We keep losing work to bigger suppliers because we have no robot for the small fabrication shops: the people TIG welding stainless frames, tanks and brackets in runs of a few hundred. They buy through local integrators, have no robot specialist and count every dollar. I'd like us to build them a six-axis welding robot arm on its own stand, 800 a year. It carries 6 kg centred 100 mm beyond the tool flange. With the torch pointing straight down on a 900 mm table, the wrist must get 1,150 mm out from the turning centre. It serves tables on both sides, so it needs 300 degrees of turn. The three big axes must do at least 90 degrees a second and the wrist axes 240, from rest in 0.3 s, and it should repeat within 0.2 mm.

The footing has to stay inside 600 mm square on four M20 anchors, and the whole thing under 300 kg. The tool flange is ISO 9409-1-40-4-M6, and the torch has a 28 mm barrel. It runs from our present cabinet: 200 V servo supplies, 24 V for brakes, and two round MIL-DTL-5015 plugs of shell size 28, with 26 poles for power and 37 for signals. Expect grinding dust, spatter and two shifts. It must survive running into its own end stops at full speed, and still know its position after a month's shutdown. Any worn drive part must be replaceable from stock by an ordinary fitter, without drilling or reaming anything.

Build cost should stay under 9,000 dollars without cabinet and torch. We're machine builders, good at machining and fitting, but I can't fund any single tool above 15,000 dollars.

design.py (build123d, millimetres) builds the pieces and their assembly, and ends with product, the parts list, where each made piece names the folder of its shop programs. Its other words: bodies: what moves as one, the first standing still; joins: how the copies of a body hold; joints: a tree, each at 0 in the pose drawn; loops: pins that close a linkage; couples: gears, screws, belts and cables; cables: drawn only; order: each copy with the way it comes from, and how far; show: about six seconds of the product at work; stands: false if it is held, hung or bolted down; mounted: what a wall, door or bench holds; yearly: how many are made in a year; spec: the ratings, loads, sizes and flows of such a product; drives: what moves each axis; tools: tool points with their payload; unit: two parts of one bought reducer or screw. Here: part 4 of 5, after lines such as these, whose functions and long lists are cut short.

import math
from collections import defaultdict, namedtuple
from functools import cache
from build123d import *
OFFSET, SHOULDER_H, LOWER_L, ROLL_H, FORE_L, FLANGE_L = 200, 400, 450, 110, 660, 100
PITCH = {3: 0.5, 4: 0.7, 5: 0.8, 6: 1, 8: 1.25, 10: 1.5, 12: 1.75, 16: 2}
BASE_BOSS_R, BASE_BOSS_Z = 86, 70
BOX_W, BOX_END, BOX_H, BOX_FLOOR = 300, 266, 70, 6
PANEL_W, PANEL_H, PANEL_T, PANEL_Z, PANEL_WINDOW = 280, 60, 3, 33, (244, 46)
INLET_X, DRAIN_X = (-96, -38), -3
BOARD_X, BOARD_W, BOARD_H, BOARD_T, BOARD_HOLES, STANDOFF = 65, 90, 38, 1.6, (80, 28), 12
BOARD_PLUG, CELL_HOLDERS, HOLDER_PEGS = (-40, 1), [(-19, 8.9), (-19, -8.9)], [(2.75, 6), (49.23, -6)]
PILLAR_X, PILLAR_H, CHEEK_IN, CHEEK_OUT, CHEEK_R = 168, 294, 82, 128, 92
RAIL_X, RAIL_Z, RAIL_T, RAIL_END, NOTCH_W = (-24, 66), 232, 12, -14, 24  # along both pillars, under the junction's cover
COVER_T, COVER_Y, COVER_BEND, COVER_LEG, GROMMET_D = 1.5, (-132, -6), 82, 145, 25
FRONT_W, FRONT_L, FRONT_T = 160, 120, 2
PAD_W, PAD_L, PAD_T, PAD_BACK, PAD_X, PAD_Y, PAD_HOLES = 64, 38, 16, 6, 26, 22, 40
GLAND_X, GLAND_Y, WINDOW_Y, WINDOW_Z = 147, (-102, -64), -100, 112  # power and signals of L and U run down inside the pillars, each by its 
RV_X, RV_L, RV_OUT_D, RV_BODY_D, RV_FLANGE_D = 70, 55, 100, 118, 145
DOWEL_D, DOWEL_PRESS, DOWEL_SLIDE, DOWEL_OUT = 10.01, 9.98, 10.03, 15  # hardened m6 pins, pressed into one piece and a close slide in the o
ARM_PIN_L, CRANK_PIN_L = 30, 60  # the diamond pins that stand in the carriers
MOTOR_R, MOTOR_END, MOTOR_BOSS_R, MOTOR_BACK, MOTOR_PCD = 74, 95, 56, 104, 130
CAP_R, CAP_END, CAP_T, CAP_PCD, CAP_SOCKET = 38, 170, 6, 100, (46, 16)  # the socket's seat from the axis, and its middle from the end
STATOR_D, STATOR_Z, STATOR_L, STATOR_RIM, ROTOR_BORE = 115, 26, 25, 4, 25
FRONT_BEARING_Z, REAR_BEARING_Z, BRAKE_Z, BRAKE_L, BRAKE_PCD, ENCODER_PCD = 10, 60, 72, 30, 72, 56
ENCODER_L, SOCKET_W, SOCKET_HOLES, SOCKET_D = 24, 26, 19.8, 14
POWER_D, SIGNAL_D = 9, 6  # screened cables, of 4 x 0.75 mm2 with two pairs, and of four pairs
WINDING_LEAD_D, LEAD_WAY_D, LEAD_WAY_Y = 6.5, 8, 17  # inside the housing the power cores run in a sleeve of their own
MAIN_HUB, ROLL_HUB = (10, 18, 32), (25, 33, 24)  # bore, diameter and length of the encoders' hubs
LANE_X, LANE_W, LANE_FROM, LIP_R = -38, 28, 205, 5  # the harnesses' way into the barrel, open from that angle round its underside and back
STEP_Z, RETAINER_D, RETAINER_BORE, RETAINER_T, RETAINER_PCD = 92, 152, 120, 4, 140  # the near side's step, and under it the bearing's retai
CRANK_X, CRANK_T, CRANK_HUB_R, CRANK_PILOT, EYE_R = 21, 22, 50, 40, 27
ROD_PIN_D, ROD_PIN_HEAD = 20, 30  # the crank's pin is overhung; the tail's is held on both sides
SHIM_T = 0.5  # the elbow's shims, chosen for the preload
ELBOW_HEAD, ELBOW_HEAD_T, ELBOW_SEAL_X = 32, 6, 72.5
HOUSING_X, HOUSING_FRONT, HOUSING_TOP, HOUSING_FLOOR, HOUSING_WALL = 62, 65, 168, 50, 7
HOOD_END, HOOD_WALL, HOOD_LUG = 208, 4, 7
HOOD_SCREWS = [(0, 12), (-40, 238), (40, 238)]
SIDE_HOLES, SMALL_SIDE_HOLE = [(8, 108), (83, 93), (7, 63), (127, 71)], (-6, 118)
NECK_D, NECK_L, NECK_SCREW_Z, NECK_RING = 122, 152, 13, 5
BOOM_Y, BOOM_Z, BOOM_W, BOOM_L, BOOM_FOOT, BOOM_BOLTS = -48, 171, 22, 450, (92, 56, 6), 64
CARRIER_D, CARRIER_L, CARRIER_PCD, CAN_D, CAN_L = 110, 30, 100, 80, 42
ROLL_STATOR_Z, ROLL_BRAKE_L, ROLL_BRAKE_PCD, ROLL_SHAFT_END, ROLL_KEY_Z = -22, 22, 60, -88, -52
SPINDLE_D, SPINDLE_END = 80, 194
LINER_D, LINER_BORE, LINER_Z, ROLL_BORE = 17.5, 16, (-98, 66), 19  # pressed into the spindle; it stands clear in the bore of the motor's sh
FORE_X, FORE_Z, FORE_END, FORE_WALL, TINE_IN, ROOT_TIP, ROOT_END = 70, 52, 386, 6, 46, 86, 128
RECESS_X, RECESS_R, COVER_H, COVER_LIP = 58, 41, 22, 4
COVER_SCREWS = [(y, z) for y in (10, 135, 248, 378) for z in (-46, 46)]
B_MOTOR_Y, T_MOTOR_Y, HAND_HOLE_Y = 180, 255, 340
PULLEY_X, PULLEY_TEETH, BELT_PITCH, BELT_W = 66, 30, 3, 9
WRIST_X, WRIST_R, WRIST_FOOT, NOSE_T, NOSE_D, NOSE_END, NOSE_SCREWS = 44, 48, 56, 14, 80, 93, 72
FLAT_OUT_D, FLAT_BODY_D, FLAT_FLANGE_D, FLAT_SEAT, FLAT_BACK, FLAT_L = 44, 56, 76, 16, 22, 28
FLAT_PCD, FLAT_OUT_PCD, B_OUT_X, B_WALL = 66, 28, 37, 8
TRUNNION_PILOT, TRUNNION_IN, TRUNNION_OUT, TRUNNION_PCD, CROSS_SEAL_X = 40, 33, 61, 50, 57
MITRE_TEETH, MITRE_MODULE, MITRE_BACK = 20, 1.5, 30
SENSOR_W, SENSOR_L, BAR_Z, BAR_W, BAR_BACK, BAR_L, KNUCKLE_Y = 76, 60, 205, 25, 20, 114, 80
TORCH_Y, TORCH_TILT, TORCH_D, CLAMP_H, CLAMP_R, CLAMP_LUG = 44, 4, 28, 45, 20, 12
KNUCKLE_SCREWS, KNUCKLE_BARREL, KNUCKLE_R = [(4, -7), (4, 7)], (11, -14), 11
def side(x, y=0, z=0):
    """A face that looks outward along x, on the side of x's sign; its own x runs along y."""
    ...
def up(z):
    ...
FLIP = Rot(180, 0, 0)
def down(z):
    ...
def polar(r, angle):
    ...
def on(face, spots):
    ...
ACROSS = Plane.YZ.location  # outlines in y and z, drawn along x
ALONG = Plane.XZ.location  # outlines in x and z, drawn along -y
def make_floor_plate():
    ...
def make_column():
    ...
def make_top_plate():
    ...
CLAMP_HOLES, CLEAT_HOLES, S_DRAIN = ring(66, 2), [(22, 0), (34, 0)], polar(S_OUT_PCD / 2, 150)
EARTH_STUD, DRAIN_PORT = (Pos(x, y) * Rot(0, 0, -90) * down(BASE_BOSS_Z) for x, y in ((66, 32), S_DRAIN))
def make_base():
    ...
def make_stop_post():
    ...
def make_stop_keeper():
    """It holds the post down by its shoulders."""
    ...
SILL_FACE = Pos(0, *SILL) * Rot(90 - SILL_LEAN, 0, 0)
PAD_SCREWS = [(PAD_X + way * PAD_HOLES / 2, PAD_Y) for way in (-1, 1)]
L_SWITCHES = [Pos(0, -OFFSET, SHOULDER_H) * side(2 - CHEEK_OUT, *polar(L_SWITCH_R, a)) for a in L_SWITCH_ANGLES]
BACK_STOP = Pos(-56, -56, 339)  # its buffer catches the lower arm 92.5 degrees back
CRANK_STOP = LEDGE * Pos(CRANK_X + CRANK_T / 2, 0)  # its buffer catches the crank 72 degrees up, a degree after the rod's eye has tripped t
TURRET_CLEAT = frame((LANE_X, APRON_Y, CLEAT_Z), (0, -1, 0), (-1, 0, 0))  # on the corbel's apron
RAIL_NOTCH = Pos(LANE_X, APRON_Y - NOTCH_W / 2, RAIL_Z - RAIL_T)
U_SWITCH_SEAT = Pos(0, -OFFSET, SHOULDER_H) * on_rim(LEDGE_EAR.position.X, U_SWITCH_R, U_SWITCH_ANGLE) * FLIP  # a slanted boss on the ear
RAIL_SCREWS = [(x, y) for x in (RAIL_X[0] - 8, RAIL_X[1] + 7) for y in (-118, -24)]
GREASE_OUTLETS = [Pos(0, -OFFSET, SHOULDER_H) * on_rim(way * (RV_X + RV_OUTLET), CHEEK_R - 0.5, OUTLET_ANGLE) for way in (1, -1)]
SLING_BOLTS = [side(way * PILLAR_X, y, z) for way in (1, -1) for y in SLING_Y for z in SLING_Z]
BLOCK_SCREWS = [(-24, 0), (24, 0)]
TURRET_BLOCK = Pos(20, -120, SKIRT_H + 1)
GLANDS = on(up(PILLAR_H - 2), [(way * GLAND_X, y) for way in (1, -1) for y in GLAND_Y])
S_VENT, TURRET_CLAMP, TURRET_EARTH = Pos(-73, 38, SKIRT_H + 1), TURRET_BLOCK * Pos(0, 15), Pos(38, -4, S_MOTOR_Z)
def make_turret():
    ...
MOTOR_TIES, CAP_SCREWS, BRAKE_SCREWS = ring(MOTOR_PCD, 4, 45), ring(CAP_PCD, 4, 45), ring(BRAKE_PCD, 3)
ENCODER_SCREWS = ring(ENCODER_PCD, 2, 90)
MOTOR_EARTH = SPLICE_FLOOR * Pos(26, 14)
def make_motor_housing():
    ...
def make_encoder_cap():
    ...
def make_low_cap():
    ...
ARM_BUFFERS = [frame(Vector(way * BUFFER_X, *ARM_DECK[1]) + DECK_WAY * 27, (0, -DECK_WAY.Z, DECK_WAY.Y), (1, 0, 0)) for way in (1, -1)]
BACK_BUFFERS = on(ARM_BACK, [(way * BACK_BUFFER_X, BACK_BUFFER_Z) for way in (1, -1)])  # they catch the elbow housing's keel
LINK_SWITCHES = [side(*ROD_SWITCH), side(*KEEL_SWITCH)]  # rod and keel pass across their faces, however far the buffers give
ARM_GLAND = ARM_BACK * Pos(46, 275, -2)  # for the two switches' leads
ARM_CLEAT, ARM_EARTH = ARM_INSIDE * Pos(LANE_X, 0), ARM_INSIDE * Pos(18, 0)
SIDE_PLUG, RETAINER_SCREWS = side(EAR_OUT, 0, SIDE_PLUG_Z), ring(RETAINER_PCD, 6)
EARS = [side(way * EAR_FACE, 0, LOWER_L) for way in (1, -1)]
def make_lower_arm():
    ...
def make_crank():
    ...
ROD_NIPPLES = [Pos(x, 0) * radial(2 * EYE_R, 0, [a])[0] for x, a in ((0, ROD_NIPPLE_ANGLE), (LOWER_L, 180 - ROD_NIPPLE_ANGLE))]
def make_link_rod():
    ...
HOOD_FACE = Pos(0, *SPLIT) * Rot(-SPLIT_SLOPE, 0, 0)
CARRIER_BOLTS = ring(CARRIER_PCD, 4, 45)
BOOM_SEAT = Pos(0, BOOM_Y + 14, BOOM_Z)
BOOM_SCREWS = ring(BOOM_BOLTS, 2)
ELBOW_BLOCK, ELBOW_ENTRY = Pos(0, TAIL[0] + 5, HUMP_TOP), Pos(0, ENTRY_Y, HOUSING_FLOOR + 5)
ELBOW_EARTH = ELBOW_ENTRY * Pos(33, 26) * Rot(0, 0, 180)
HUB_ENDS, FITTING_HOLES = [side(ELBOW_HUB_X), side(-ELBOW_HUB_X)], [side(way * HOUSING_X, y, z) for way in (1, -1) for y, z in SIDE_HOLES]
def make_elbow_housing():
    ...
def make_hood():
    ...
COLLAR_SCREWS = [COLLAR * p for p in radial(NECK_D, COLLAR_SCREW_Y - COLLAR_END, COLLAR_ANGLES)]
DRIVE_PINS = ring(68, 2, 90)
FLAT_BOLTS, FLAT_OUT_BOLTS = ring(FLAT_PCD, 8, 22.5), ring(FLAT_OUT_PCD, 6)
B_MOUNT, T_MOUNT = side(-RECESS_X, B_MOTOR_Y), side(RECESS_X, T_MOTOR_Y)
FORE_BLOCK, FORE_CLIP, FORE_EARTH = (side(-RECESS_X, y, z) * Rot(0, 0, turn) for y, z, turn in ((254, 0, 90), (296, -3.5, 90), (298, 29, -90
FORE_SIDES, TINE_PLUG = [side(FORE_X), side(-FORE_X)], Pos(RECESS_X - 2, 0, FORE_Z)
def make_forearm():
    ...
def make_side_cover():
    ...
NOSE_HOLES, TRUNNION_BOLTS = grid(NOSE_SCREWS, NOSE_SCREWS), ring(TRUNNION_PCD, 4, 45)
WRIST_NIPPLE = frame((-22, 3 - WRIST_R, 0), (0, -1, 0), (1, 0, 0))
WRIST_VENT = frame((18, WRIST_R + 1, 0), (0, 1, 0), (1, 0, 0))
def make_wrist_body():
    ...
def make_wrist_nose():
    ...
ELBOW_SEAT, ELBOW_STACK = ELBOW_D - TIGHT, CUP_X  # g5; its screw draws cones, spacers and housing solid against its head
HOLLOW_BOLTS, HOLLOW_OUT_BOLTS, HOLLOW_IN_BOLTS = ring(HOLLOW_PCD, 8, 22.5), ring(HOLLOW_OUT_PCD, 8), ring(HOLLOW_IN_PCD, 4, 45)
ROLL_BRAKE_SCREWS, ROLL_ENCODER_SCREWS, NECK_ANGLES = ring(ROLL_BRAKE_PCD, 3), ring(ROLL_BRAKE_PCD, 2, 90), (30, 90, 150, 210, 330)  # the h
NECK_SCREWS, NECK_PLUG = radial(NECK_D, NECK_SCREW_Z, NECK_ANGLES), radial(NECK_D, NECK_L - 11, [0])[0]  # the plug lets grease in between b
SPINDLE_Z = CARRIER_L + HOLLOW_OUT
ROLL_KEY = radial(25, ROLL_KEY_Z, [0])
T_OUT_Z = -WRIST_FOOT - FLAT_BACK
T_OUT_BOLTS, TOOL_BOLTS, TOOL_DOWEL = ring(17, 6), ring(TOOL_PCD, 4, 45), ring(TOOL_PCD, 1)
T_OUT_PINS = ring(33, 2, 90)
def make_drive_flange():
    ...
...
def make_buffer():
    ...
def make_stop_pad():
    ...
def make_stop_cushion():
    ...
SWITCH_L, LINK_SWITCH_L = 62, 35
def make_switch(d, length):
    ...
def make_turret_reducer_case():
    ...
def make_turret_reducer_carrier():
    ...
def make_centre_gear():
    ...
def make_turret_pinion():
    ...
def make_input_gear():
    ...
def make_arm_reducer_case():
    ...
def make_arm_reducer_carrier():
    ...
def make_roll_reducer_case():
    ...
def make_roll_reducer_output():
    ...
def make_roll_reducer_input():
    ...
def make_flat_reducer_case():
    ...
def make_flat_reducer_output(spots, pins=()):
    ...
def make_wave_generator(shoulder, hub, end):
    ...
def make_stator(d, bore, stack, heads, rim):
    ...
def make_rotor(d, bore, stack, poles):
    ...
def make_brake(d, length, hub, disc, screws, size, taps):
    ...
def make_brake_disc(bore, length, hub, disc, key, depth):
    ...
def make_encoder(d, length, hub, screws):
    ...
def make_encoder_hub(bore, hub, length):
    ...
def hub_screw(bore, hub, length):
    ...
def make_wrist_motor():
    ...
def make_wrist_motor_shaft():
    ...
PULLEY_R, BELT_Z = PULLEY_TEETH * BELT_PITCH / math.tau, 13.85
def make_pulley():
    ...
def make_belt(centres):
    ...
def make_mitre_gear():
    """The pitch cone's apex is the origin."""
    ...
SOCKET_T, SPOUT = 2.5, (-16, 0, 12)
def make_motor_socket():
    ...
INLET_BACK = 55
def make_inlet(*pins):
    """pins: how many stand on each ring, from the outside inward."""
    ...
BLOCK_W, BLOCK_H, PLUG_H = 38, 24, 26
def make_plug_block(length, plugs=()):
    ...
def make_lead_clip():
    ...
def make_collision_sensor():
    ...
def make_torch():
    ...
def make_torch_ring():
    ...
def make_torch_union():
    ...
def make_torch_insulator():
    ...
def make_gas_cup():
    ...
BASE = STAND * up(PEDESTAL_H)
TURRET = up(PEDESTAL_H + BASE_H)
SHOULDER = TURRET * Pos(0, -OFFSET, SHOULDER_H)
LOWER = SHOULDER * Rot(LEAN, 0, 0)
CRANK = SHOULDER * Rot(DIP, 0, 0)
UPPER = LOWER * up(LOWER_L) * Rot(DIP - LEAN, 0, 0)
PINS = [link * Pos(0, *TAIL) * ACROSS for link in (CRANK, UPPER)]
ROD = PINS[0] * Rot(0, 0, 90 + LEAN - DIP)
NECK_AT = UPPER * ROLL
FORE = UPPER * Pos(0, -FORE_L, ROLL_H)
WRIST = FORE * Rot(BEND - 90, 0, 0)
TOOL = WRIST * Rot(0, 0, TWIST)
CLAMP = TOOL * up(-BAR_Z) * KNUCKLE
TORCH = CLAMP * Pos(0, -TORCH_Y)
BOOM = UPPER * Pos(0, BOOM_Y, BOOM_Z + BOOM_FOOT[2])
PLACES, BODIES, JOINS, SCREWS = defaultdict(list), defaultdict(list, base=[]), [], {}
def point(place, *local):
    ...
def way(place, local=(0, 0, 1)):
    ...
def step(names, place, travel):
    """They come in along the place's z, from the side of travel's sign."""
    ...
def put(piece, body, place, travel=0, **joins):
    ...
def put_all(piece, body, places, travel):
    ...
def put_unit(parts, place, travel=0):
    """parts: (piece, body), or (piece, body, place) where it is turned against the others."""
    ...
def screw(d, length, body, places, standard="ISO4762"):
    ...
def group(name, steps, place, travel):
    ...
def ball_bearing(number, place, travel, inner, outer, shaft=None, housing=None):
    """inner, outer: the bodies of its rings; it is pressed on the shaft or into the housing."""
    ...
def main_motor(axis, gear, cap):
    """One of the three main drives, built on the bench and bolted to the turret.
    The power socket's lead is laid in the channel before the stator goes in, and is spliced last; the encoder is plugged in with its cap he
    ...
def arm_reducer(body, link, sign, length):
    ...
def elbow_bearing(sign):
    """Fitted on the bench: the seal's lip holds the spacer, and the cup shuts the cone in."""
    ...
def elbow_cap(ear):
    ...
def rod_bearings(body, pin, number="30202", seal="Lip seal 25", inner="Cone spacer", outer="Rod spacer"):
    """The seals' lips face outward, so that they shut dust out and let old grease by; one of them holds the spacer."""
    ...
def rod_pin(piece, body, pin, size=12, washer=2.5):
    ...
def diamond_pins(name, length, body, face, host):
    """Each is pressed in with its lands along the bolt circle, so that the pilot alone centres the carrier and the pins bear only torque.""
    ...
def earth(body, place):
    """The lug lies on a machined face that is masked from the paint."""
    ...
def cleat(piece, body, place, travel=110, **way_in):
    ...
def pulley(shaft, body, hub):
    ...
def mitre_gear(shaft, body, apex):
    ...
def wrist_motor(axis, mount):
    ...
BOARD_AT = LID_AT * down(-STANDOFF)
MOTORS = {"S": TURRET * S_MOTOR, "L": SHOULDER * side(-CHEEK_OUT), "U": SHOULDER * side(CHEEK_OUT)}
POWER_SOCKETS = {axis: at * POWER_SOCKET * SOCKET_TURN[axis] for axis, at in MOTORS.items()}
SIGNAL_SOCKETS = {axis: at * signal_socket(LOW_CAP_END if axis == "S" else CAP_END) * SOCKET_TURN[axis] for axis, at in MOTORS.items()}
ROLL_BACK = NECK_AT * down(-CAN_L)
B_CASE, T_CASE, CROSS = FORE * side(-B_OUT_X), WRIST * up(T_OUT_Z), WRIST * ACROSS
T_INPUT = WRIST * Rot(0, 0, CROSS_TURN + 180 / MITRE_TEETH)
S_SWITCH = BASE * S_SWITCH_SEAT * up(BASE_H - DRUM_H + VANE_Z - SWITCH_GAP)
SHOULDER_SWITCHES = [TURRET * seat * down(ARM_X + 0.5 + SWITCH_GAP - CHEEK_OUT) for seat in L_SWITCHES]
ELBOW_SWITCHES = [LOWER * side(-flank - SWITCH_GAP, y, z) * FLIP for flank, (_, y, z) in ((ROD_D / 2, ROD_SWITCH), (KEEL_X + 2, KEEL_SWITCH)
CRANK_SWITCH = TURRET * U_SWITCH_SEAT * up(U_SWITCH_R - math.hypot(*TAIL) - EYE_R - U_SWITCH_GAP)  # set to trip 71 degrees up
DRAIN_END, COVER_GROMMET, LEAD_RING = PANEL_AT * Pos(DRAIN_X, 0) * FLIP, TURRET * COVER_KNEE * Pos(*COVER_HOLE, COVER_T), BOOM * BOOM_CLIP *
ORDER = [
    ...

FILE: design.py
    {**put("Turret plug block", "turret", TURRET * TURRET_BLOCK), "path": [[0, 50, 20], [0, 0, 420]]},
    screw(4, 12, "turret", on(TURRET * TURRET_BLOCK * up(4), BLOCK_SCREWS)),
    put_all("Clamp post", "turret", on(TURRET * TURRET_CLAMP, CLAMP_HOLES), 40),
    {**put("Cable clamp", "turret", TURRET * TURRET_CLAMP * up(CLAMP_POST_L)), "path": [[0, 30, 20], [0, 0, 350]]},
    screw(5, 12, "turret", on(TURRET * TURRET_CLAMP * up(CLAMP_POST_L + 6), CLAMP_HOLES)),
    *earth("turret", TURRET * TURRET_EARTH),
    put("Vent plug", "turret", TURRET * S_VENT, 15),
    put("Buffer", "turret", TURRET * BACK_STOP, 20),
    put_all("Cable gland", "turret", [TURRET * p for p in GLANDS], 20),
    *cleat("Harness cleat", "turret", TURRET * TURRET_CLEAT, 0, path=[[0, -30, 0], [0, 0, 250]]),
    put_all("Overrun switch", "turret", SHOULDER_SWITCHES, -70),
    put_all("Thin nut", "turret", [TURRET * seat for seat in L_SWITCHES], 50),
    {**put("Harness grommet", "turret", TURRET * RAIL_NOTCH, glue="Turret"), "path": [[40, 0, 0], [0, 0, 290]]},
    put("Link switch", "turret", CRANK_SWITCH, 60),
    put("Thin nut M12", "turret", TURRET * U_SWITCH_SEAT, 25),
    *group("junction", [put("Junction cover", "turret", TURRET), put("Grommet", "turret", COVER_GROMMET, 15, snap="Junction cover")], TURRET, 420),
    screw(4, 10, "turret", on(TURRET * up(RAIL_Z + COVER_T), RAIL_SCREWS)),
    put("Buffer", "turret", TURRET * CRANK_STOP, 20),
    put("Front plate", "turret", TURRET * SILL_FACE, 150),
    put("Stop pad", "turret", TURRET * SILL_FACE * Pos(PAD_X, PAD_Y, FRONT_T), 30),
    screw(6, 20, "turret", on(TURRET * SILL_FACE * up(FRONT_T + PAD_BACK), PAD_SCREWS)),
    *[s for p in SLING_BOLTS for s in (put("Washer M12", "turret", TURRET * p, 10), screw(12, 16, "turret", [TURRET * p * up(2.5)]))],
    # Axes L and U
    *group("arm", [
        put("Lower arm", "lower arm", LOWER),
        ball_bearing("6820", LOWER * side(RV_X - 13), 25, "crank", "lower arm", housing="Lower arm"),
        put("Bearing retainer", "lower arm", LOWER * side(RV_X), 30),
        screw(4, 12, "lower arm", on(LOWER * side(RV_X + RETAINER_T), RETAINER_SCREWS)),
        put_all("Buffer", "lower arm", [LOWER * p for p in ARM_BUFFERS], 20),
        put_all("Link switch", "lower arm", ELBOW_SWITCHES, -65),
        put_all("Thin nut M12", "lower arm", [LOWER * seat for seat in LINK_SWITCHES], 45),
        put_all("Buffer", "lower arm", [LOWER * p for p in BACK_BUFFERS], 20),
        put("Cable gland", "lower arm", LOWER * ARM_GLAND, 20),
        *cleat("Harness cleat", "lower arm", LOWER * ARM_CLEAT),
        *earth("lower arm", LOWER * ARM_EARTH),
        screw(8, 8, "lower arm", [LOWER * SIDE_PLUG * up(-1)], "ISO4026"),
        *elbow_bearing(1),
        *elbow_bearing(-1),
    ], LOWER, 220),
    *diamond_pins("Arm diamond pin", ARM_PIN_L, "lower arm", LOWER * side(-RV_X), "Lower arm"),
    *arm_reducer("lower arm", LOWER, -1, 60),
    {**put("Crank", "crank", CRANK * side(CRANK_X)), "from": way(LOWER, (0, 1, 0)), "travel": 200},
    *group("journal", [put("Crank shaft", "crank", CRANK * ACROSS, press="Bearing 6820 inner ring"), *diamond_pins("Crank diamond pin", CRANK_PIN_L, "crank", CRANK * side(RV_X), "Crank shaft")], CRANK * ACROSS, 120),
    *arm_reducer("crank", CRANK, 1, 90),
    *[put("Vent plug", "turret", TURRET * p, 15) for p in GREASE_OUTLETS],
    *main_motor("L", "Input gear", "Encoder cap"),
    *main_motor("U", "Input gear", "Encoder cap"),
    *group("elbow", [
        put("Elbow housing", "upper arm", UPPER),
        *[screw(8, 8, "upper arm", [UPPER * p * up(-1)], "ISO4026") for p in FITTING_HOLES],
        screw(4, 6, "upper arm", [UPPER * side(HOUSING_X - 0.5, *SMALL_SIDE_HOLE)], "ISO4026"),
    ], UPPER, 150),
    put("Elbow shaft", "upper arm", UPPER * ACROSS, -200),
    put("End washer", "upper arm", UPPER * side(ELBOW_STACK), 15),
    screw(8, 25, "upper arm", [UPPER * side(ELBOW_STACK + ELBOW_HEAD_T)], "ISO10642"),
    *[s for ear in EARS for s in elbow_cap(LOWER * ear)],
    {"group": "rod", "steps": [put("Link rod", "rod", ROD), *[put("Grease nipple", "rod", ROD * p, 15) for p in ROD_NIPPLES],
                               *rod_bearings("crank", PINS[0], "32904", "Lip seal 30x37", "Crank cone spacer", "Crank spacer"), *rod_bearings("upper arm", PINS[1] * FLIP)]},
    # Set slightly askew, each spacer passes its face with 0.6 to spare
    {**step(["@rod"], UPPER * Rot(225, 0, 0), 100), "turn": {"at": [round(v, 3) for v in (PINS[0].position + PINS[1].position) / 2], "axis": way(LOWER, (0, 1, 0)), "angle": 0.15}},
    *rod_pin("Rod pin", "crank", PINS[0], 16, 3),
    *rod_pin("Tail pin", "upper arm", PINS[1] * FLIP),
    # Axis R
    put("Arm plug block", "upper arm", UPPER * ELBOW_BLOCK, 110),
    screw(4, 12, "upper arm", on(UPPER * ELBOW_BLOCK * up(4), BLOCK_SCREWS)),
    put("Cable entry", "upper arm", UPPER * ELBOW_ENTRY, 120),
    screw(5, 16, "upper arm", on(UPPER * ELBOW_ENTRY * up(ENTRY_T), CLAMP_HOLES)),
    *earth("upper arm", UPPER * ELBOW_EARTH),
    *group("roll drive", [
        put("Roll carrier", "upper arm", NECK_AT),
        put("Roll stator", "upper arm", NECK_AT * up(ROLL_STATOR_Z), 65, glue="Roll carrier"),
        *group("roll gear", [
            put_unit([("Roll reducer case", "upper arm"), ("Roll reducer output", "forearm"), ("Roll reducer input", "R rotor")], NECK_AT * up(CARRIER_L)),
            put("Roll shaft", "R rotor", NECK_AT, -15),
            screw(3, 25, "R rotor", on(NECK_AT * down(ROLL_STATOR_Z), HOLLOW_IN_BOLTS)),
            put("Roll rotor", "R rotor", NECK_AT * up(ROLL_STATOR_Z), -90, glue="Roll shaft"),
        ], NECK_AT, 130),
        screw(4, 16, "upper arm", on(NECK_AT * up(CARRIER_L + 8), HOLLOW_BOLTS)),
        ball_bearing("6805", NECK_AT * up(-CAN_L), -60, "R rotor", "upper arm", "Roll shaft", "Roll carrier"),
        put("Key 3x10", "R rotor", NECK_AT * ROLL_KEY[0] * up(-1.8), 35, press="Roll shaft"),
        put_unit([("Roll brake", "upper arm"), ("Roll brake disc", "R rotor")], ROLL_BACK, 50),
        screw(3, 25, "upper arm", on(ROLL_BACK * up(ROLL_BRAKE_L - 5), ROLL_BRAKE_SCREWS)),
        put_unit([("Roll encoder", "upper arm"), ("Roll encoder hub", "R rotor")], ROLL_BACK * up(ROLL_BRAKE_L), 30),
        screw(3, 8, "upper arm", on(ROLL_BACK * up(ROLL_BRAKE_L + 2), ROLL_ENCODER_SCREWS)),
        screw(3, 4, "R rotor", [ROLL_BACK * up(ROLL_BRAKE_L) * p for p in hub_screw(*ROLL_HUB)], "ISO4026"),
    ], NECK_AT, 110),
    screw(5, 40, "upper arm", on(NECK_AT * up(CARRIER_L), CARRIER_BOLTS)),
    *group("spindle", [
        put("Roll spindle", "forearm", NECK_AT),
        put("Cable liner", "forearm", NECK_AT, -25, press="Roll spindle"),
        put("Liner bush", "forearm", NECK_AT * up(LINER_Z[1]), 140, press="Cable liner"),
        *[put("Dowel", "forearm", p, 15, press="Roll spindle") for p in on(NECK_AT * up(SPINDLE_END - 8), DRIVE_PINS)],
    ], NECK_AT, 160),
    screw(4, 16, "forearm", on(NECK_AT * up(SPINDLE_Z + 10), HOLLOW_OUT_BOLTS)),
    put("Liner bush", "forearm", NECK_AT * down(LINER_Z[0]), 20, press="Cable liner"),
    put("Neck", "upper arm", NECK_AT, 210),
    put("Vent plug", "upper arm", NECK_AT * NECK_PLUG * up(1.5), 15),
    *[screw(5, 16, "upper arm", [NECK_AT * p * up(-0.6)], "ISO10642") for p in NECK_SCREWS],
    ball_bearing("6816", NECK_AT * up(NECK_L - 22), 80, "forearm", "upper arm", "Roll spindle", "Neck"),
    put("Lip seal 80", "upper arm", NECK_AT * down(NECK_L), -65, press="Neck"),
    {**put("Forearm", "forearm", FORE), "from": way(NECK_AT), "travel": 60},
    *[screw(6, 30, "forearm", [FORE * p * up(-0.78)], "ISO10642") for p in COLLAR_SCREWS],
    put("Vent plug", "forearm", FORE * TINE_PLUG * up(1.5), 15),
    # Axes B and T
    {**put("Wrist body", "wrist", WRIST), "from": way(NECK_AT), "travel": 130},
    *group("bend gear", [
        put_unit([("Bend reducer case", "forearm"), ("Bend reducer output", "wrist", WRIST * side(-B_OUT_X)), ("Bend wave generator", "B input")], B_CASE),
        *pulley("Bend wave generator", "B input", FORE * side(-PULLEY_X)),
    ], B_CASE, 45),
    screw(3, 12, "forearm", on(B_CASE * up(FLAT_BACK), FLAT_BOLTS)),
    screw(4, 16, "wrist", on(CROSS * up(B_WALL - B_OUT_X), FLAT_OUT_BOLTS)),
    *group("trunnion", [
        put("Trunnion", "wrist", CROSS),
        ball_bearing("6812", CROSS * up(RECESS_X - 10), -35, "wrist", "forearm", "Trunnion", "Forearm"),
        ball_bearing("608", CROSS * up(TRUNNION_IN), -15, "cross shaft", "wrist", housing="Trunnion"),
        put("Cross shaft", "cross shaft", FORE * ACROSS, 60, press="Bearing 608 inner ring"),
        ball_bearing("608", CROSS * up(CROSS_SEAL_X - 7), 40, "cross shaft", "wrist", "Cross shaft", "Trunnion"),
        put("Lip seal 8", "wrist", CROSS * down(CROSS_SEAL_X + 7), -35, press="Trunnion"),
        *mitre_gear("Cross shaft", "cross shaft", FORE * ACROSS),
        *pulley("Cross shaft", "cross shaft", FORE * side(PULLEY_X)),
    ], CROSS, 75),
    screw(4, 25, "wrist", on(CROSS * up(TRUNNION_OUT), TRUNNION_BOLTS)),
    *group("twist gear", [
        put_unit([("Twist reducer case", "wrist"), ("Twist reducer output", "flange", TOOL * up(T_OUT_Z)), ("Twist wave generator", "T input", T_INPUT * up(T_OUT_Z))], T_CASE),
        *mitre_gear("Twist wave generator", "T input", T_INPUT * FLIP),
    ], T_CASE, -60),
    screw(3, 12, "wrist", on(T_CASE * down(FLAT_SEAT), FLAT_BOLTS)),
    *group("pinned flange", [
        put("Tool flange", "flange", TOOL),
        *[put("Dowel", "flange", p, 15, press="Tool flange") for p in on(TOOL * up(T_OUT_Z - 8), T_OUT_PINS)],
    ], TOOL, -25),
    screw(4, 16, "flange", on(TOOL * down(12 - FLANGE_L), T_OUT_BOLTS)),
    put("Wrist nose", "wrist", WRIST * down(-WRIST_FOOT), 55),
    screw(5, 25, "wrist", on(WRIST * down(-WRIST_FOOT - NOSE_T), NOSE_HOLES)),
    put("Lip seal 50", "wrist", WRIST * up(-NOSE_END), -20, press="Wrist nose"),
    put("Grease nipple", "wrist", WRIST * WRIST_NIPPLE, 15),
    put("Vent plug", "wrist", WRIST * WRIST_VENT * up(-1), 15),
    put("Arm plug block", "forearm", FORE * FORE_BLOCK, 30),
    screw(4, 12, "forearm", on(FORE * FORE_BLOCK * up(4), BLOCK_SCREWS)),
    put_unit([("Clip band", "forearm"), ("Clip lining", "forearm")], FORE * FORE_CLIP * Pos(-CLIP_SCREW_X, 0), 110),
    screw(5, 10, "forearm", [FORE * FORE_CLIP * up(CLIP_LEGS)]),
    *earth("forearm", FORE * FORE_EARTH),
    *wrist_motor("B", B_MOUNT),
    *wrist_motor("T", T_MOUNT),
    {**put("Bend belt", "forearm", FORE * side(-PULLEY_X - BELT_Z)), "in_place": "wound"},
    {**put("Twist belt", "forearm", FORE * side(PULLEY_X + BELT_Z)), "in_place": "wound"},
    # Covers
    *[s for p in FORE_SIDES for s in (put("Side cover", "forearm", FORE * p, 30), screw(4, 12, "forearm", on(FORE * p * up(COVER_LIP), COVER_SCREWS)))],
    put("Hood", "upper arm", UPPER * HOOD_FACE, 60),
    screw(5, 16, "upper arm", on(UPPER * HOOD_FACE * up(HOOD_LUG), HOOD_SCREWS)),
    # Welding outfit
    *group("boom", [put("Boom foot", "upper arm", UPPER * BOOM_SEAT), put("Boom", "upper arm", BOOM, 20, weld="Boom foot")], BOOM, 30),
    screw(8, 16, "upper arm", on(UPPER * BOOM_SEAT * up(BOOM_FOOT[2]), BOOM_SCREWS)),
    *[put("Rivet nut", "upper arm", BOOM * p, 20, crimp="Boom") for p in (BOOM_CLIP, BOOM_TIE)],
    screw(6, 16, "upper arm", [BOOM * BOOM_TIE * up(RIVET_HEAD)]),
    put("Lead clip", "upper arm", LEAD_RING, 20),
    screw(6, 20, "upper arm", [LEAD_RING * up(2)]),
    put("Dowel", "flange", on(TOOL * down(9 - FLANGE_L), TOOL_DOWEL)[0], 15, press="Tool flange"),
    put("Collision sensor", "flange", TOOL * down(-FLANGE_L), 20),
    screw(6, 30, "flange", on(TOOL * down(-FLANGE_L - 20), TOOL_BOLTS)),
    put("Torch bar", "flange", TOOL * up(-BAR_Z), -20),
    screw(8, 40, "flange", [TOOL * down(-BAR_Z - BAR_W / 2)]),
    {**put("Torch clamp", "flange", CLAMP), "from": way(CLAMP, (1, 0, 0)), "travel": 40},
    screw(6, 30, "flange", on(CLAMP * side(CLAMP_LUG), KNUCKLE_SCREWS)),
    put_unit([(part, "flange") for part in ("Torch", "Torch ring", "Torch union", "Torch insulator", "Gas cup")], TORCH, 210),
    screw(5, 20, "flange", [CLAMP * p for p in CLAMP_SCREWS]),
]
JOINS.append(["Torch clamp-1", "Torch-1", "clamp"])


def copies(piece, shape):
    return [place * shape for place in PLACES[piece]]


if __name__ == "__main__":
    assembly = Compound(children=[
        *copies("Floor plate", make_floor_plate()),  # Floor plate
        *copies("Column", make_column()),  # Column
        *copies("Top plate", make_top_plate()),  # Top plate
        *copies("Turret", make_turret()),  # Turret
        *copies("Lip seal 45", make_lip_seal(45)),  # Lip seal 45
        *copies("Turret reducer case", make_turret_reducer_case()),  # Turret reducer case
        *copies("Turret reducer carrier", make_turret_reducer_carrier()),  # Turret reducer carrier
        *copies("Centre gear", make_centre_gear()),  # Centre gear
        *copies("Base", make_base()),  # Base
        *copies("Cable clamp", make_cable_clamp()),  # Cable clamp
        *copies("Harness cleat", make_cleat()),  # Harness cleat
        *copies("Cable entry", make_cable_entry()),  # Cable entry
        *copies("Harness grommet", make_harness_grommet()),  # Harness grommet
        *copies("Grommet", make_grommet()),  # Grommet
        *copies("Hose fitting", make_hose_fitting()),  # Hose fitting
        *copies("Cap nut", make_cap_nut()),  # Cap nut
        *copies("Earth lug", make_earth_lug()),  # Earth lug
        *copies("Toothed washer", make_washer(5.3, 10, 0.6)),  # Toothed washer
        *copies("Stop post", make_stop_post()),  # Stop post
        *copies("Stop cushion", make_stop_cushion()),  # Stop cushion
        *copies("Stop keeper", make_stop_keeper()),  # Stop keeper
        *copies("Overrun switch", make_switch(8, SWITCH_L)),  # Overrun switch
        *copies("Thin nut", make_thin_nut(8, 13)),  # Thin nut
        *copies("Link switch", make_switch(12, LINK_SWITCH_L)),  # Link switch
        *copies("Thin nut M12", make_thin_nut(12, 18)),  # Thin nut M12
        *copies("Washer M16", make_washer(17, 30, 3)),  # Washer M16
        *copies("Connector plate", make_connector_plate()),  # Connector plate
        *copies("Power inlet", make_inlet(14, 9, 3)),  # Power inlet
        *copies("Signal inlet", make_inlet(18, 12, 6, 1)),  # Signal inlet
        *copies("Battery lid", make_battery_lid()),  # Battery lid
        *copies("Standoff", make_standoff()),  # Standoff
        *copies("Battery board", make_battery_board()),  # Battery board
        *copies("Motor housing", make_motor_housing()),  # Motor housing
        *copies("Main stator", make_stator(STATOR_D, 87, STATOR_L, 6.5, STATOR_RIM)),  # Main stator
        *copies("Motor shaft", make_motor_shaft()),  # Motor shaft
        *copies("Main rotor", make_rotor(85.8, ROTOR_BORE, STATOR_L, 8)),  # Main rotor
        *copies("Bearing 6004 inner ring", make_inner_ring("6004")),  # Bearing 6004 inner ring
        *copies("Bearing 6004 outer ring", make_outer_ring("6004")),  # Bearing 6004 outer ring
        *copies("Bearing 6003 inner ring", make_inner_ring("6003")),  # Bearing 6003 inner ring
        *copies("Bearing 6003 outer ring", make_outer_ring("6003")),  # Bearing 6003 outer ring
        *copies("Key 5x16", make_key(5, 16)),  # Key 5x16
        *copies("Wave washer", make_wave_washer()),  # Wave washer
        *copies("Drive flange", make_drive_flange()),  # Drive flange
        *copies("Grease nipple", make_grease_nipple()),  # Grease nipple
        *copies("Vent plug", make_vent_plug()),  # Vent plug
        *copies("Lip seal 20", make_lip_seal(20)),  # Lip seal 20
        *copies("Turret pinion", make_turret_pinion()),  # Turret pinion
        *copies("Main brake", make_brake(83, BRAKE_L, 24, 60, BRAKE_SCREWS, 4, ENCODER_SCREWS)),  # Main brake

        *copies("Main brake disc", make_brake_disc(14, 22, 24, 60, 5, 2.3)),  # Main brake disc
        *copies("Main encoder", make_encoder(48, ENCODER_L, MAIN_HUB[1], ENCODER_SCREWS)),  # Main encoder
        *copies("Main encoder hub", make_encoder_hub(*MAIN_HUB)),  # Main encoder hub
        *copies("Encoder cap", make_encoder_cap()),  # Encoder cap
        *copies("Low cap", make_low_cap()),  # Low cap
        *copies("Power socket", make_motor_socket()),  # Power socket
        *copies("Signal socket", make_motor_socket()),  # Signal socket
        *copies("Box cover", make_box_cover()),  # Box cover
        *copies("Turret plug block", make_plug_block(50, (-9, 9))),  # Turret plug block
        *copies("Clamp post", make_clamp_post()),  # Clamp post
        *copies("Buffer", make_buffer()),  # Buffer
        *copies("Cable gland", make_cable_gland()),  # Cable gland
        *copies("Front plate", make_front_plate()),  # Front plate
        *copies("Junction cover", make_junction_cover()),  # Junction cover
        *copies("Clip band", make_clip_band()),  # Clip band
        *copies("Clip lining", make_clip_lining()),  # Clip lining
        *copies("Stop pad", make_stop_pad()),  # Stop pad
        *copies("Washer M12", make_washer(13, 24, 2.5)),  # Washer M12
        *copies("Lower arm", make_lower_arm()),  # Lower arm
        *copies("Bearing 6820 inner ring", make_inner_ring("6820")),  # Bearing 6820 inner ring
        *copies("Bearing 6820 outer ring", make_outer_ring("6820")),  # Bearing 6820 outer ring
        *copies("Bearing retainer", make_bearing_retainer()),  # Bearing retainer
        *copies("Crank", make_crank()),  # Crank
        *copies("Crank shaft", make_crank_shaft()),  # Crank shaft
        *copies("Arm reducer case", make_arm_reducer_case()),  # Arm reducer case
        *copies("Arm reducer carrier", make_arm_reducer_carrier()),  # Arm reducer carrier
        *copies("Sealing cap", make_sealing_cap()),  # Sealing cap
        *copies("Input gear", make_input_gear()),  # Input gear
        *copies("Elbow housing", make_elbow_housing()),  # Elbow housing
        *copies("Elbow shaft", make_elbow_shaft()),  # Elbow shaft
        *copies("End washer", make_end_washer()),  # End washer
        *copies("Elbow spacer", make_elbow_spacer()),  # Elbow spacer
        *copies("Lip seal 30", make_lip_seal(30)),  # Lip seal 30
        *copies("Cup 32005", make_cup("32005")),  # Cup 32005
        *copies("Cone 32005", make_cone("32005")),  # Cone 32005
        *copies("Shim", make_washer(37, 46.9, SHIM_T)),  # Shim
        *copies("Elbow cap", make_elbow_cap()),  # Elbow cap
        *copies("Rod spacer", make_rod_spacer()),  # Rod spacer
        *copies("Link rod", make_link_rod()),  # Link rod
        *copies("Cone spacer", make_cone_spacer()),  # Cone spacer
        *copies("Cup 30202", make_cup("30202")),  # Cup 30202
        *copies("Cone 30202", make_cone("30202")),  # Cone 30202
        *copies("Lip seal 25", make_lip_seal(25)),  # Lip seal 25
        *copies("Crank spacer", make_crank_spacer()),  # Crank spacer
        *copies("Crank cone spacer", make_crank_cone_spacer()),  # Crank cone spacer
        *copies("Cup 32904", make_cup("32904")),  # Cup 32904
        *copies("Cone 32904", make_cone("32904")),  # Cone 32904
        *copies("Lip seal 30x37", make_lip_seal(ROD_PIN_HEAD, ROD_SEAL)),  # Lip seal 30x37
        *copies("Rod pin", make_rod_pin()),  # Rod pin
        *copies("Tail pin", make_tail_pin()),  # Tail pin
        *copies("Locknut M12", make_locknut(12, 18, 14.4)),  # Locknut M12
        *copies("Locknut M16", make_locknut(16, 24, 19.2)),  # Locknut M16
        *copies("Arm plug block", make_plug_block(22)),  # Arm plug block
        *copies("Roll carrier", make_roll_carrier()),  # Roll carrier
        *copies("Roll stator", make_stator(70, 51, 10, 5, 3)),  # Roll stator
        *copies("Roll reducer case", make_roll_reducer_case()),  # Roll reducer case
        *copies("Roll reducer output", make_roll_reducer_output()),  # Roll reducer output
        *copies("Roll reducer input", make_roll_reducer_input()),  # Roll reducer input
        *copies("Roll shaft", make_roll_shaft()),  # Roll shaft
        *copies("Liner bush", make_liner_bush()),  # Liner bush
        *copies("Roll rotor", make_rotor(49.8, 40, 10, 10)),  # Roll rotor
        *copies("Bearing 6805 inner ring", make_inner_ring("6805")),  # Bearing 6805 inner ring
        *copies("Bearing 6805 outer ring", make_outer_ring("6805")),  # Bearing 6805 outer ring
        *copies("Key 3x10", make_key(3, 10)),  # Key 3x10
        *copies("Roll brake", make_brake(70, ROLL_BRAKE_L, 33, 52, ROLL_BRAKE_SCREWS, 3, ROLL_ENCODER_SCREWS)),  # Roll brake
        *copies("Roll brake disc", make_brake_disc(25, 17, 33, 52, 3, 1.4)),  # Roll brake disc
        *copies("Roll encoder", make_encoder(52, 16, ROLL_HUB[1], ROLL_ENCODER_SCREWS)),  # Roll encoder
        *copies("Roll encoder hub", make_encoder_hub(*ROLL_HUB)),  # Roll encoder hub
        *copies("Roll spindle", make_roll_spindle()),  # Roll spindle
        *copies("Cable liner", make_cable_liner()),  # Cable liner
        *copies("Dowel", make_dowel(6, 16)),  # Dowel
        *copies("Dowel 10x30", make_dowel(DOWEL_D, 30)),  # Dowel 10x30
        *copies("Arm diamond pin", make_arm_diamond_pin()),  # Arm diamond pin
        *copies("Crank diamond pin", make_crank_diamond_pin()),  # Crank diamond pin
        *copies("Neck", make_neck()),  # Neck
        *copies("Bearing 6816 inner ring", make_inner_ring("6816")),  # Bearing 6816 inner ring
        *copies("Bearing 6816 outer ring", make_outer_ring("6816")),  # Bearing 6816 outer ring
        *copies("Lip seal 80", make_lip_seal(80)),  # Lip seal 80
        *copies("Forearm", make_forearm()),  # Forearm
        *copies("Wrist body", make_wrist_body()),  # Wrist body
        *copies("Bend reducer case", make_flat_reducer_case()),  # Bend reducer case
        *copies("Bend reducer output", make_flat_reducer_output(FLAT_OUT_BOLTS)),  # Bend reducer output
        *copies("Bend wave generator", make_wave_generator(PULLEY_X - B_OUT_X, PULLEY_X - B_OUT_X, PULLEY_X + 19 - B_OUT_X)),  # Bend wave generator
        *copies("Pulley", make_pulley()),  # Pulley
        *copies("Trunnion", make_trunnion()),  # Trunnion
        *copies("Bearing 6812 inner ring", make_inner_ring("6812")),  # Bearing 6812 inner ring
        *copies("Bearing 6812 outer ring", make_outer_ring("6812")),  # Bearing 6812 outer ring
        *copies("Bearing 608 inner ring", make_inner_ring("608")),  # Bearing 608 inner ring
        *copies("Bearing 608 outer ring", make_outer_ring("608")),  # Bearing 608 outer ring
        *copies("Cross shaft", make_cross_shaft()),  # Cross shaft
        *copies("Lip seal 8", make_lip_seal(8)),  # Lip seal 8
        *copies("Gear spacer", make_gear_spacer()),  # Gear spacer
        *copies("Mitre gear", make_mitre_gear()),  # Mitre gear
        *copies("Twist reducer case", make_flat_reducer_case()),  # Twist reducer case
        *copies("Twist reducer output", make_flat_reducer_output(T_OUT_BOLTS, T_OUT_PINS)),  # Twist reducer output
        *copies("Twist wave generator", make_wave_generator(-T_OUT_Z - TRUNNION_IN, -T_OUT_Z - MITRE_BACK, -T_OUT_Z - 12)),  # Twist wave generator
        *copies("Tool flange", make_tool_flange()),  # Tool flange
        *copies("Wrist nose", make_wrist_nose()),  # Wrist nose
        *copies("Lip seal 50", make_lip_seal(50)),  # Lip seal 50
        *copies("Wrist motor", make_wrist_motor()),  # Wrist motor
        *copies("Wrist motor shaft", make_wrist_motor_shaft()),  # Wrist motor shaft
        *copies("Motor plate", make_motor_plate()),  # Motor plate
        *copies("Bend belt", make_belt(B_MOTOR_Y)),  # Bend belt
        *copies("Twist belt", make_belt(T_MOTOR_Y)),  # Twist belt
        *copies("Side cover", make_side_cover()),  # Side cover
        *copies("Hood", make_hood()),  # Hood
        *copies("Boom foot", make_boom_foot()),  # Boom foot
        *copies("Boom", make_boom()),  # Boom
        *copies("Rivet nut", make_rivet_nut()),  # Rivet nut
        *copies("Lead clip", make_lead_clip()),  # Lead clip
        *copies("Collision sensor", make_collision_sensor()),  # Collision sensor
        *copies("Torch bar", make_torch_bar()),  # Torch bar
        *copies("Torch clamp", make_torch_clamp()),  # Torch clamp
        *copies("Torch", make_torch()),  # Torch
        *copies("Torch ring", make_torch_ring()),  # Torch ring
        *copies("Torch union", make_torch_union()),  # Torch union
        *copies("Torch insulator", make_torch_insulator()),  # Torch insulator
        *copies("Gas cup", make_gas_cup()),  # Gas cup
        *copies("Cap screw M3x6", make_screw("ISO4762", 3, 6)),  # Cap screw M3x6
        *copies("Cap screw M3x8", make_screw("ISO4762", 3, 8)),  # Cap screw M3x8
        *copies("Cap screw M3x12", make_screw("ISO4762", 3, 12)),  # Cap screw M3x12
        *copies("Cap screw M3x25", make_screw("ISO4762", 3, 25)),  # Cap screw M3x25
        *copies("Cap screw M4x8", make_screw("ISO4762", 4, 8)),  # Cap screw M4x8
        *copies("Cap screw M4x10", make_screw("ISO4762", 4, 10)),  # Cap screw M4x10
        *copies("Cap screw M4x12", make_screw("ISO4762", 4, 12)),  # Cap screw M4x12
        *copies("Cap screw M4x16", make_screw("ISO4762", 4, 16)),  # Cap screw M4x16
        *copies("Cap screw M4x25", make_screw("ISO4762", 4, 25)),  # Cap screw M4x25
        *copies("Cap screw M4x35", make_screw("ISO4762", 4, 35)),  # Cap screw M4x35
        *copies("Cap screw M5x10", make_screw("ISO4762", 5, 10)),  # Cap screw M5x10
        *copies("Cap screw M5x12", make_screw("ISO4762", 5, 12)),  # Cap screw M5x12
        *copies("Cap screw M5x16", make_screw("ISO4762", 5, 16)),  # Cap screw M5x16
        *copies("Cap screw M5x20", make_screw("ISO4762", 5, 20)),  # Cap screw M5x20
        *copies("Cap screw M5x25", make_screw("ISO4762", 5, 25)),  # Cap screw M5x25
        *copies("Cap screw M5x40", make_screw("ISO4762", 5, 40)),  # Cap screw M5x40
        *copies("Cap screw M6x16", make_screw("ISO4762", 6, 16)),  # Cap screw M6x16
        *copies("Cap screw M6x20", make_screw("ISO4762", 6, 20)),  # Cap screw M6x20
        *copies("Cap screw M6x25", make_screw("ISO4762", 6, 25)),  # Cap screw M6x25
        *copies("Cap screw M6x30", make_screw("ISO4762", 6, 30)),  # Cap screw M6x30
        *copies("Cap screw M8x16", make_screw("ISO4762", 8, 16)),  # Cap screw M8x16
        *copies("Cap screw M8x25", make_screw("ISO4762", 8, 25)),  # Cap screw M8x25
        *copies("Cap screw M8x35", make_screw("ISO4762", 8, 35)),  # Cap screw M8x35
        *copies("Cap screw M8x40", make_screw("ISO4762", 8, 40)),  # Cap screw M8x40
        *copies("Cap screw M8x60", make_screw("ISO4762", 8, 60)),  # Cap screw M8x60
        *copies("Cap screw M8x90", make_screw("ISO4762", 8, 90)),  # Cap screw M8x90
        *copies("Cap screw M10x40", make_screw("ISO4762", 10, 40)),  # Cap screw M10x40
        *copies("Cap screw M12x16", make_screw("ISO4762", 12, 16)),  # Cap screw M12x16
        *copies("Cap screw M16x45", make_screw("ISO4762", 16, 45)),  # Cap screw M16x45
        *copies("Countersunk screw M5x16", make_screw("ISO10642", 5, 16)),  # Countersunk screw M5x16
        *copies("Countersunk screw M6x30", make_screw("ISO10642", 6, 30)),  # Countersunk screw M6x30
        *copies("Countersunk screw M8x25", make_screw("ISO10642", 8, 25)),  # Countersunk screw M8x25
        *copies("Set screw M3x4", make_screw("ISO4026", 3, 4)),  # Set screw M3x4
        *copies("Set screw M4x6", make_screw("ISO4026", 4, 6)),  # Set screw M4x6
        *copies("Set screw M8x8", make_screw("ISO4026", 8, 8)),  # Set screw M8x8
    ])


# ======== The product
BLUE, YELLOW = "#0c8cf0 paint", "#b8860f paint"
IRON, DUCTILE, CAST_AL, BAR_AL, C45, S235, TEMPERED = "cast iron", "ductile iron", "aluminium A356", "aluminium 6061-T6", "steel C45", "mild steel S235", "alloy steel 42CrMo4"
# The A356 castings are heat treated to T6 before machining, and the 42CrMo4 bar is bought tempered to 32 HRC; neither is a step here


def made(material, finish, *names, **more):
    return {name: {"folder": name.lower().replace(" ", "_"), "material": material, "finish": finish, **more} for name in names}


def thread(place, d, depth, male=False, series=PITCH):
    return {"male": male, "d": d, "pitch": series[d], "from": point(place), "to": point(place, 0, 0, -depth)}


def stud(d, length, series=PITCH):
    return [thread(up(0), d, length, True, series)]


def tapped(face, spots, d, depth):
    return [thread(place, d, depth) for place in on(face, spots)]


def bought(name, grams, finish="bright steel", material="alloy steel", threads=None, **more):
    return {"bought": name, "grams": grams, "finish": finish, "material": material, **({"threads": threads} if threads else {}), **more}


def hinge(name, carrier, body, place, low=None, high=None):
    return {"name": name, "type": "hinge", "on": carrier, "moves": body, "at": point(place), "axis": way(place), **({} if low is None else {"range": [low, high]})}


def via(body, place, local, heading=None):
    return [body, point(place, *local), *([way(place, heading)] if heading else [])]


def cable(d, *through, finish="black rubber"):
    return {"d": d, "finish": finish, "through": list(through)}


EAST, WEST, BACK, FORTH, RISE, FALL = (1, 0, 0), (-1, 0, 0), (0, 1, 0), (0, -1, 0), (0, 0, 1), (0, 0, -1)
EARTH = "green and yellow plastic"
INLET_Y, LOW_BLOCK, HIGH_BLOCK, END_BLOCK = BOX_END + PANEL_T - INLET_BACK, TURRET * TURRET_BLOCK, UPPER * ELBOW_BLOCK, FORE * FORE_BLOCK
BRANCH = LOWER * ARM_CLEAT * Pos(0, -14, CLEAT_H / 2)  # where the lower arm's leads leave the harnesses
# The rows' free loops at the shoulder, each 325 from cleat to cleat: y and z from its axis, and heading
POWER_LOOP = [(112, -65, 94), (86, -8, 139), (26, 15, 173), (-38, 25, 162)]
SIGNAL_LOOP = [(123, -65, 97), (96, -8, 137), (37, 19, 169), (-27, 32, 161)]


def trunk(inlet_x, d, x):
    """Free for over a metre from the inlet's clamp to the turret's: in a loose turn round the base, which takes S's twist and lets the connector plate out, and up through the reducer."""
    clamp = TURRET * TURRET_CLAMP
    arch = clamp * Pos(x, 0, CLAMP_POST_L + 6) * Rot(0, 0, 101) * Pos(TRUNK_BEND, 0) * ALONG
    return cable(d, via("base", BASE, (-inlet_x, INLET_Y, PANEL_Z), FORTH), via("base", BASE, (92 + 3 * x, 120, 24), (0.55, -1, 0)),
                 *[via("base", BASE, (*polar(156 + x, a), z), (*polar(1, a - 90), 0)) for a, z in ((0, 12), (-50, 8), (-100, 8), (-147, 8))],
                 via("base", BASE, (-140 - x, -55, 8), BACK), via("base", BASE, (-85, x, 10), EAST), via("base", BASE, (0, x, BASE_BOSS_Z + 6), RISE),
                 via("turret", TURRET, (*polar(x, 45), 85), RISE), *[via("turret", arch, (*polar(TRUNK_BEND, a), 0), (*polar(1, a + 90), 0)) for a in range(0, 181, 45)],
                 via("turret", clamp, (x, 0, BLOCK_H + PLUG_H), FALL))


def harness_cable(x, y):
    """Power (front row) or signals of R, B and T: out of the junction, in a free loop from the turret's cleat through the barrel to the arm's, and behind the elbow shaft to its block."""
    close = y * ROWS_CLOSE / ROWS_APART
    in_row = lambda body, place, rise: via(body, place * Rot(rise - 90, 0, 0), (x, close, 0), RISE)
    return cable(HARNESS_D, in_row("turret", LOW_BLOCK * Pos(-7, 25, 12), 0), via("turret", TURRET * Pos(-12, -56, 135) * Rot(0, -37, 0), (x, close, 0), RISE),
                 via("turret", TURRET * RAIL_NOTCH, (x, y, -2), RISE), via("turret", TURRET * TURRET_CLEAT, (-x, -CLEAT_L / 2, CLEAT_H / 2 - y), FORTH),
                 *[via(body, SHOULDER, (LANE_X + x, *spot), (0, *polar(1, heading)))
                   for body, (*spot, heading) in zip(("turret", "turret", "lower arm", "lower arm"), POWER_LOOP if y < 0 else SIGNAL_LOOP)],
                 *[via("lower arm", LOWER * ARM_CLEAT, (x, along, CLEAT_H / 2 + y), FORTH) for along in (CLEAT_L / 2, -16)],
                 via("lower arm", LOWER, (x + 20, close - 36, 270), (0.05, 0.15, 1)), in_row("lower arm", LOWER * Pos(0, 3, 394), 45), in_row("upper arm", UPPER * Pos(0, 53), 65),
                 *[in_row("upper arm", UPPER * ELBOW_ENTRY * up(z), 90) for z in (0, ENTRY_T)],
                 in_row("upper arm", UPPER * ELBOW_ENTRY * Pos(0, 31, ENTRY_T + 31), 0), in_row("upper arm", HIGH_BLOCK * Pos(0, -11, 18), 0))


def to_lug(body, lug, *through):
    return cable(3, *through, via(body, lug, (0, -10, 1), (0, 1, -0.6)), finish=EARTH)


def socket_end(socket):
    return via("turret", socket, SPOUT, WEST)


def down_pillar(sign, dx, y, window, port, z):
    """Through a gland on a pillar, down inside it and out of its window to the block."""
    x = sign * (GLAND_X + dx)
    return [via("turret", TURRET, (x, y, PILLAR_H + GLAND_H - 2), FALL), via("turret", TURRET, (x, y, PILLAR_H - 14), FALL), via("turret", TURRET, (x - sign * 16, WINDOW_Y + window + 14, 160), FALL),
            via("turret", TURRET, (sign * CHEEK_IN, WINDOW_Y + window, WINDOW_Z), (-sign, -0.4, -0.2)), via("turret", LOW_BLOCK, (sign * BLOCK_W / 2, port, z), (-sign, 0, 0))]


def motor_leads(axis):
    """Inside a main drive: from the socket round the channel to the splice, the power cores one way and the pairs of brake and protector the other;
    from there to winding, brake and earth; and from the encoder in a slack turn to its socket."""
    at, z, lid = MOTORS[axis], REAR_BEARING_Z + 3, BRAKE_Z + BRAKE_L + ENCODER_L + 3
    inside = lambda *place: via("turret", at, *place)
    splice = (-79, -LEAD_WAY_Y, 38)
    round_channel = lambda hand, y: [inside((MOTOR_R - 11, hand * y, z), WEST), inside((*polar(46, hand * 33), z), (*polar(1, hand * 112), 0)), inside((0, hand * 49, z), WEST),
                                     inside((*polar(46, hand * 140), z), (*polar(1, hand * -135), 0)), inside((-57, hand * LEAD_WAY_Y, z), WEST)]
    return [cable(WINDING_LEAD_D, *round_channel(-1, 1.8), inside(splice, FALL)),
            cable(4, *round_channel(1, 3.6), inside((-78, 6, 45), (-0.2, -0.8, -0.6)), inside(splice, FORTH)),
            cable(WINDING_LEAD_D, inside((STATOR_RIM - STATOR_D / 2, 0, 55.5), WEST), inside((-57, 0, 55.5), WEST), inside(splice, (-0.1, -0.7, -0.7))),
            cable(3, inside((-38, -10, BRAKE_Z + 7), WEST), inside((-68, -10, BRAKE_Z + 7), WEST), inside((-83, -10, 62), FALL), inside(splice, (0.3, -0.5, -0.8))),
            to_lug("turret", at * MOTOR_EARTH, inside(splice, (0, 0.5, 0.9)), inside((-77, -7, 66), RISE)),
            cable(3, inside((-5, 19, lid), WEST), inside((-22, 0, lid), FORTH), inside((0, -20, lid), EAST), via("turret", at, (CAP_SOCKET[0] - 8, -2, (at.inverse() * SIGNAL_SOCKETS[axis]).position.Z + 2), EAST))]


def through_liner(x):
    """Power or signals of B and T: from the elbow's block round a loop under the hood, through the roll drive and out of the forearm's hand hole to its block."""
    eye = CLIP_EYE - Vector(x, 0, 0)
    return cable(CLIP_D / 2, via("upper arm", HIGH_BLOCK, (2 * x, 11, 12), BACK), via("upper arm", UPPER, (2 * x, 188, 106), RISE),
                 via("upper arm", UPPER, (x, 145, ROLL_H + 22), FORTH), via("upper arm", NECK_AT, (x, 0, LINER_Z[0] - 8), RISE),
                 via("upper arm", NECK_AT, (x, 0, LINER_Z[1] + 6), RISE), via("forearm", NECK_AT, (2 * x, 2 * x, NECK_L - 10), RISE), via("forearm", FORE, (0, FORE_END, 2 * x), FORTH),
                 via("forearm", FORE, (-35, HAND_HOLE_Y + 8, 10 + x), (-1, -0.4, 0)), via("forearm", FORE * FORE_CLIP, eye - Vector(0, 8), BACK),
                 via("forearm", END_BLOCK, (eye.X + 3.5, -11, eye.Z), BACK))


def switch_lead(switch, beside, bend):
    """From a switch on the lower arm's back in through the gland, and down to the harnesses' branch."""
    gland = LOWER * ARM_GLAND
    return cable(3, via("lower arm", switch, (0, 0, -LINK_SWITCH_L), FALL), bend, via("lower arm", gland, (8, 9 * beside, GLAND_H + 17), (-1, -beside, 0)),
                 *[via("lower arm", gland, (0, beside, z), FALL) for z in (GLAND_H, -10)],
                 via("lower arm", gland, (0, -40, -42 - beside), FORTH), via("lower arm", BRANCH, (beside - 7, 0, (ROWS_APART + HARNESS_D) / 2), BACK))


def wrist_lead(port, high, x, end):
    """Power or signals, from the forearm's block back through the hand hole to a wrist motor."""
    return cable(5, via("forearm", END_BLOCK, (port, -11, high), FORTH), via("forearm", FORE, (-RECESS_X - high, HAND_HOLE_Y - 26, -port), BACK),
                 via("forearm", FORE, ((x - RECESS_X - high) / 2, HAND_HOLE_Y - 26 + (x + RECESS_X + high) / 2, -port), EAST), via("forearm", FORE, (x, HAND_HOLE_Y - 26, -port), FORTH),
                 via("forearm", FORE, (x, end, -port), FORTH))


CABLES = [
    *[trunk(inlet_x, d, x) for inlet_x, (d, x) in zip(INLET_X, TRUNKS)],
    # The leads of battery, S's switch and earth, and S's grease drain, lie in bights that let lid and plate come out
    cable(3, via("base", BOARD_AT, (*BOARD_PLUG, BOARD_T), RISE), via("base", BASE, (-50, 226, 20), WEST), via("base", BASE, (-110, 226, 10), WEST), via("base", BASE, (-124, 212, 9), FORTH),
          via("base", BASE, (-110, 198, 9), EAST), via("base", BASE, (5, 192, 12), EAST), via("base", BASE, (-INLET_X[1] - 7, INLET_Y, PANEL_Z - 6), BACK)),
    cable(3, via("base", S_SWITCH, (0, 0, -SWITCH_L), FALL), via("base", BASE, (-152, 50, 36), FORTH), via("base", BASE, (-128, 22, 36), EAST), via("base", BASE, (-104, 50, 40), BACK),
          via("base", BASE, (-60, 150, 43), (1, 0.4, 0)), via("base", BASE, (8, 176, 43), (1, 0.6, 0)), via("base", BASE, (-INLET_X[1] - 7, INLET_Y, PANEL_Z + 6), BACK)),
    cable(6, via("base", BASE * DRAIN_PORT, (0, 0, FITTING_H), RISE), via("base", BASE, (-82, 44, 20), (-1, 0.4, 0)), via("base", BASE, (-130, 100, 12), BACK),
          via("base", BASE, (-75, 150, 16), EAST), via("base", BASE, (-DRAIN_X, 215, PANEL_Z), BACK), via("base", DRAIN_END, (0, 0, FITTING_H), FALL), finish="white plastic"),
    to_lug("base", BASE * EARTH_STUD, via("base", BASE, (-INLET_X[0], INLET_Y, PANEL_Z + 10), FORTH), via("base", BASE, (150, 60, 42), (0.2, -1, 0)), via("base", BASE, (160, -30, 42), FORTH),
           via("base", BASE, (135, -55, 42), WEST), via("base", BASE, (112, -20, 46), BACK)),
    to_lug("turret", TURRET * TURRET_EARTH, via("turret", LOW_BLOCK, (8, 25, 20), BACK)),
    to_lug("lower arm", LOWER * ARM_EARTH, via("lower arm", BRANCH, (10, 0, -ROWS_APART / 2), (0.4, -1, 0)), via("lower arm", BRANCH, (36, -20, -4), EAST)),
    to_lug("upper arm", UPPER * ELBOW_EARTH, via("upper arm", HIGH_BLOCK, (BLOCK_W / 2, -6, 16), EAST), via("upper arm", UPPER, (39, 116, 72), (0, -1, -1))),
    to_lug("forearm", FORE * FORE_EARTH, via("forearm", END_BLOCK, (-BLOCK_W / 2, 0, 12), (-1, -0.4, 0))),
    cable(POWER_D, socket_end(POWER_SOCKETS["S"]), via("turret", COVER_GROMMET, (0, 3, 0), (-0.4, 0.3, -1)), via("turret", LOW_BLOCK, (13, 25, 7), FORTH)),
    cable(SIGNAL_D, socket_end(SIGNAL_SOCKETS["S"]), via("turret", TURRET, (68, 44, 180), FALL), via("turret", COVER_GROMMET, (0, -5, 0), (-0.3, 0.2, -1)), via("turret", LOW_BLOCK, (14, 25, 16), FORTH)),
    cable(3, via("turret", CRANK_SWITCH, (0, 0, -LINK_SWITCH_L), FALL), via("turret", TURRET, (10, -166, 125), FALL), via("turret", LOW_BLOCK, (-10, -25, 16), BACK)),
    *[cable(POWER_D, socket_end(POWER_SOCKETS[axis]), *down_pillar(sign, 0, GLAND_Y[0], -13, -8, 17)) for axis, sign in (("L", -1), ("U", 1))],
    *[cable(SIGNAL_D, socket_end(SIGNAL_SOCKETS[axis]), via("turret", TURRET, (sign * 215, -92, 352), (-sign, 0.5, -0.1)), *down_pillar(sign, 3, GLAND_Y[1], -3, 2, 20)) for axis, sign in (("L", -1), ("U", 1))],
    cable(3, via("turret", SHOULDER_SWITCHES[0], (0, 0, -SWITCH_L), FALL), via("turret", TURRET, (-151, -98, 348), (0.1, 1, -0.2)), *down_pillar(-1, -3, GLAND_Y[1] + 2, 8, 3, 10)),
    cable(3, via("turret", SHOULDER_SWITCHES[1], (0, 0, -SWITCH_L), FALL), via("turret", TURRET, (-152, -150, 308), BACK), via("turret", TURRET, (-138, -98, 332), BACK),
          *down_pillar(-1, -3, GLAND_Y[1] - 2, 3, 3, 14)),
    *[lead for axis in MOTORS for lead in motor_leads(axis)],
    *[harness_cable(x, y) for x, y in harness_rows(ROWS_APART)],
    switch_lead(ELBOW_SWITCHES[0], -2, via("lower arm", LOWER, (-66, 64, 218), (0, 0.5, 1))),
    switch_lead(ELBOW_SWITCHES[1], 2, via("lower arm", LOWER, (-96, 60, 339), FALL)),
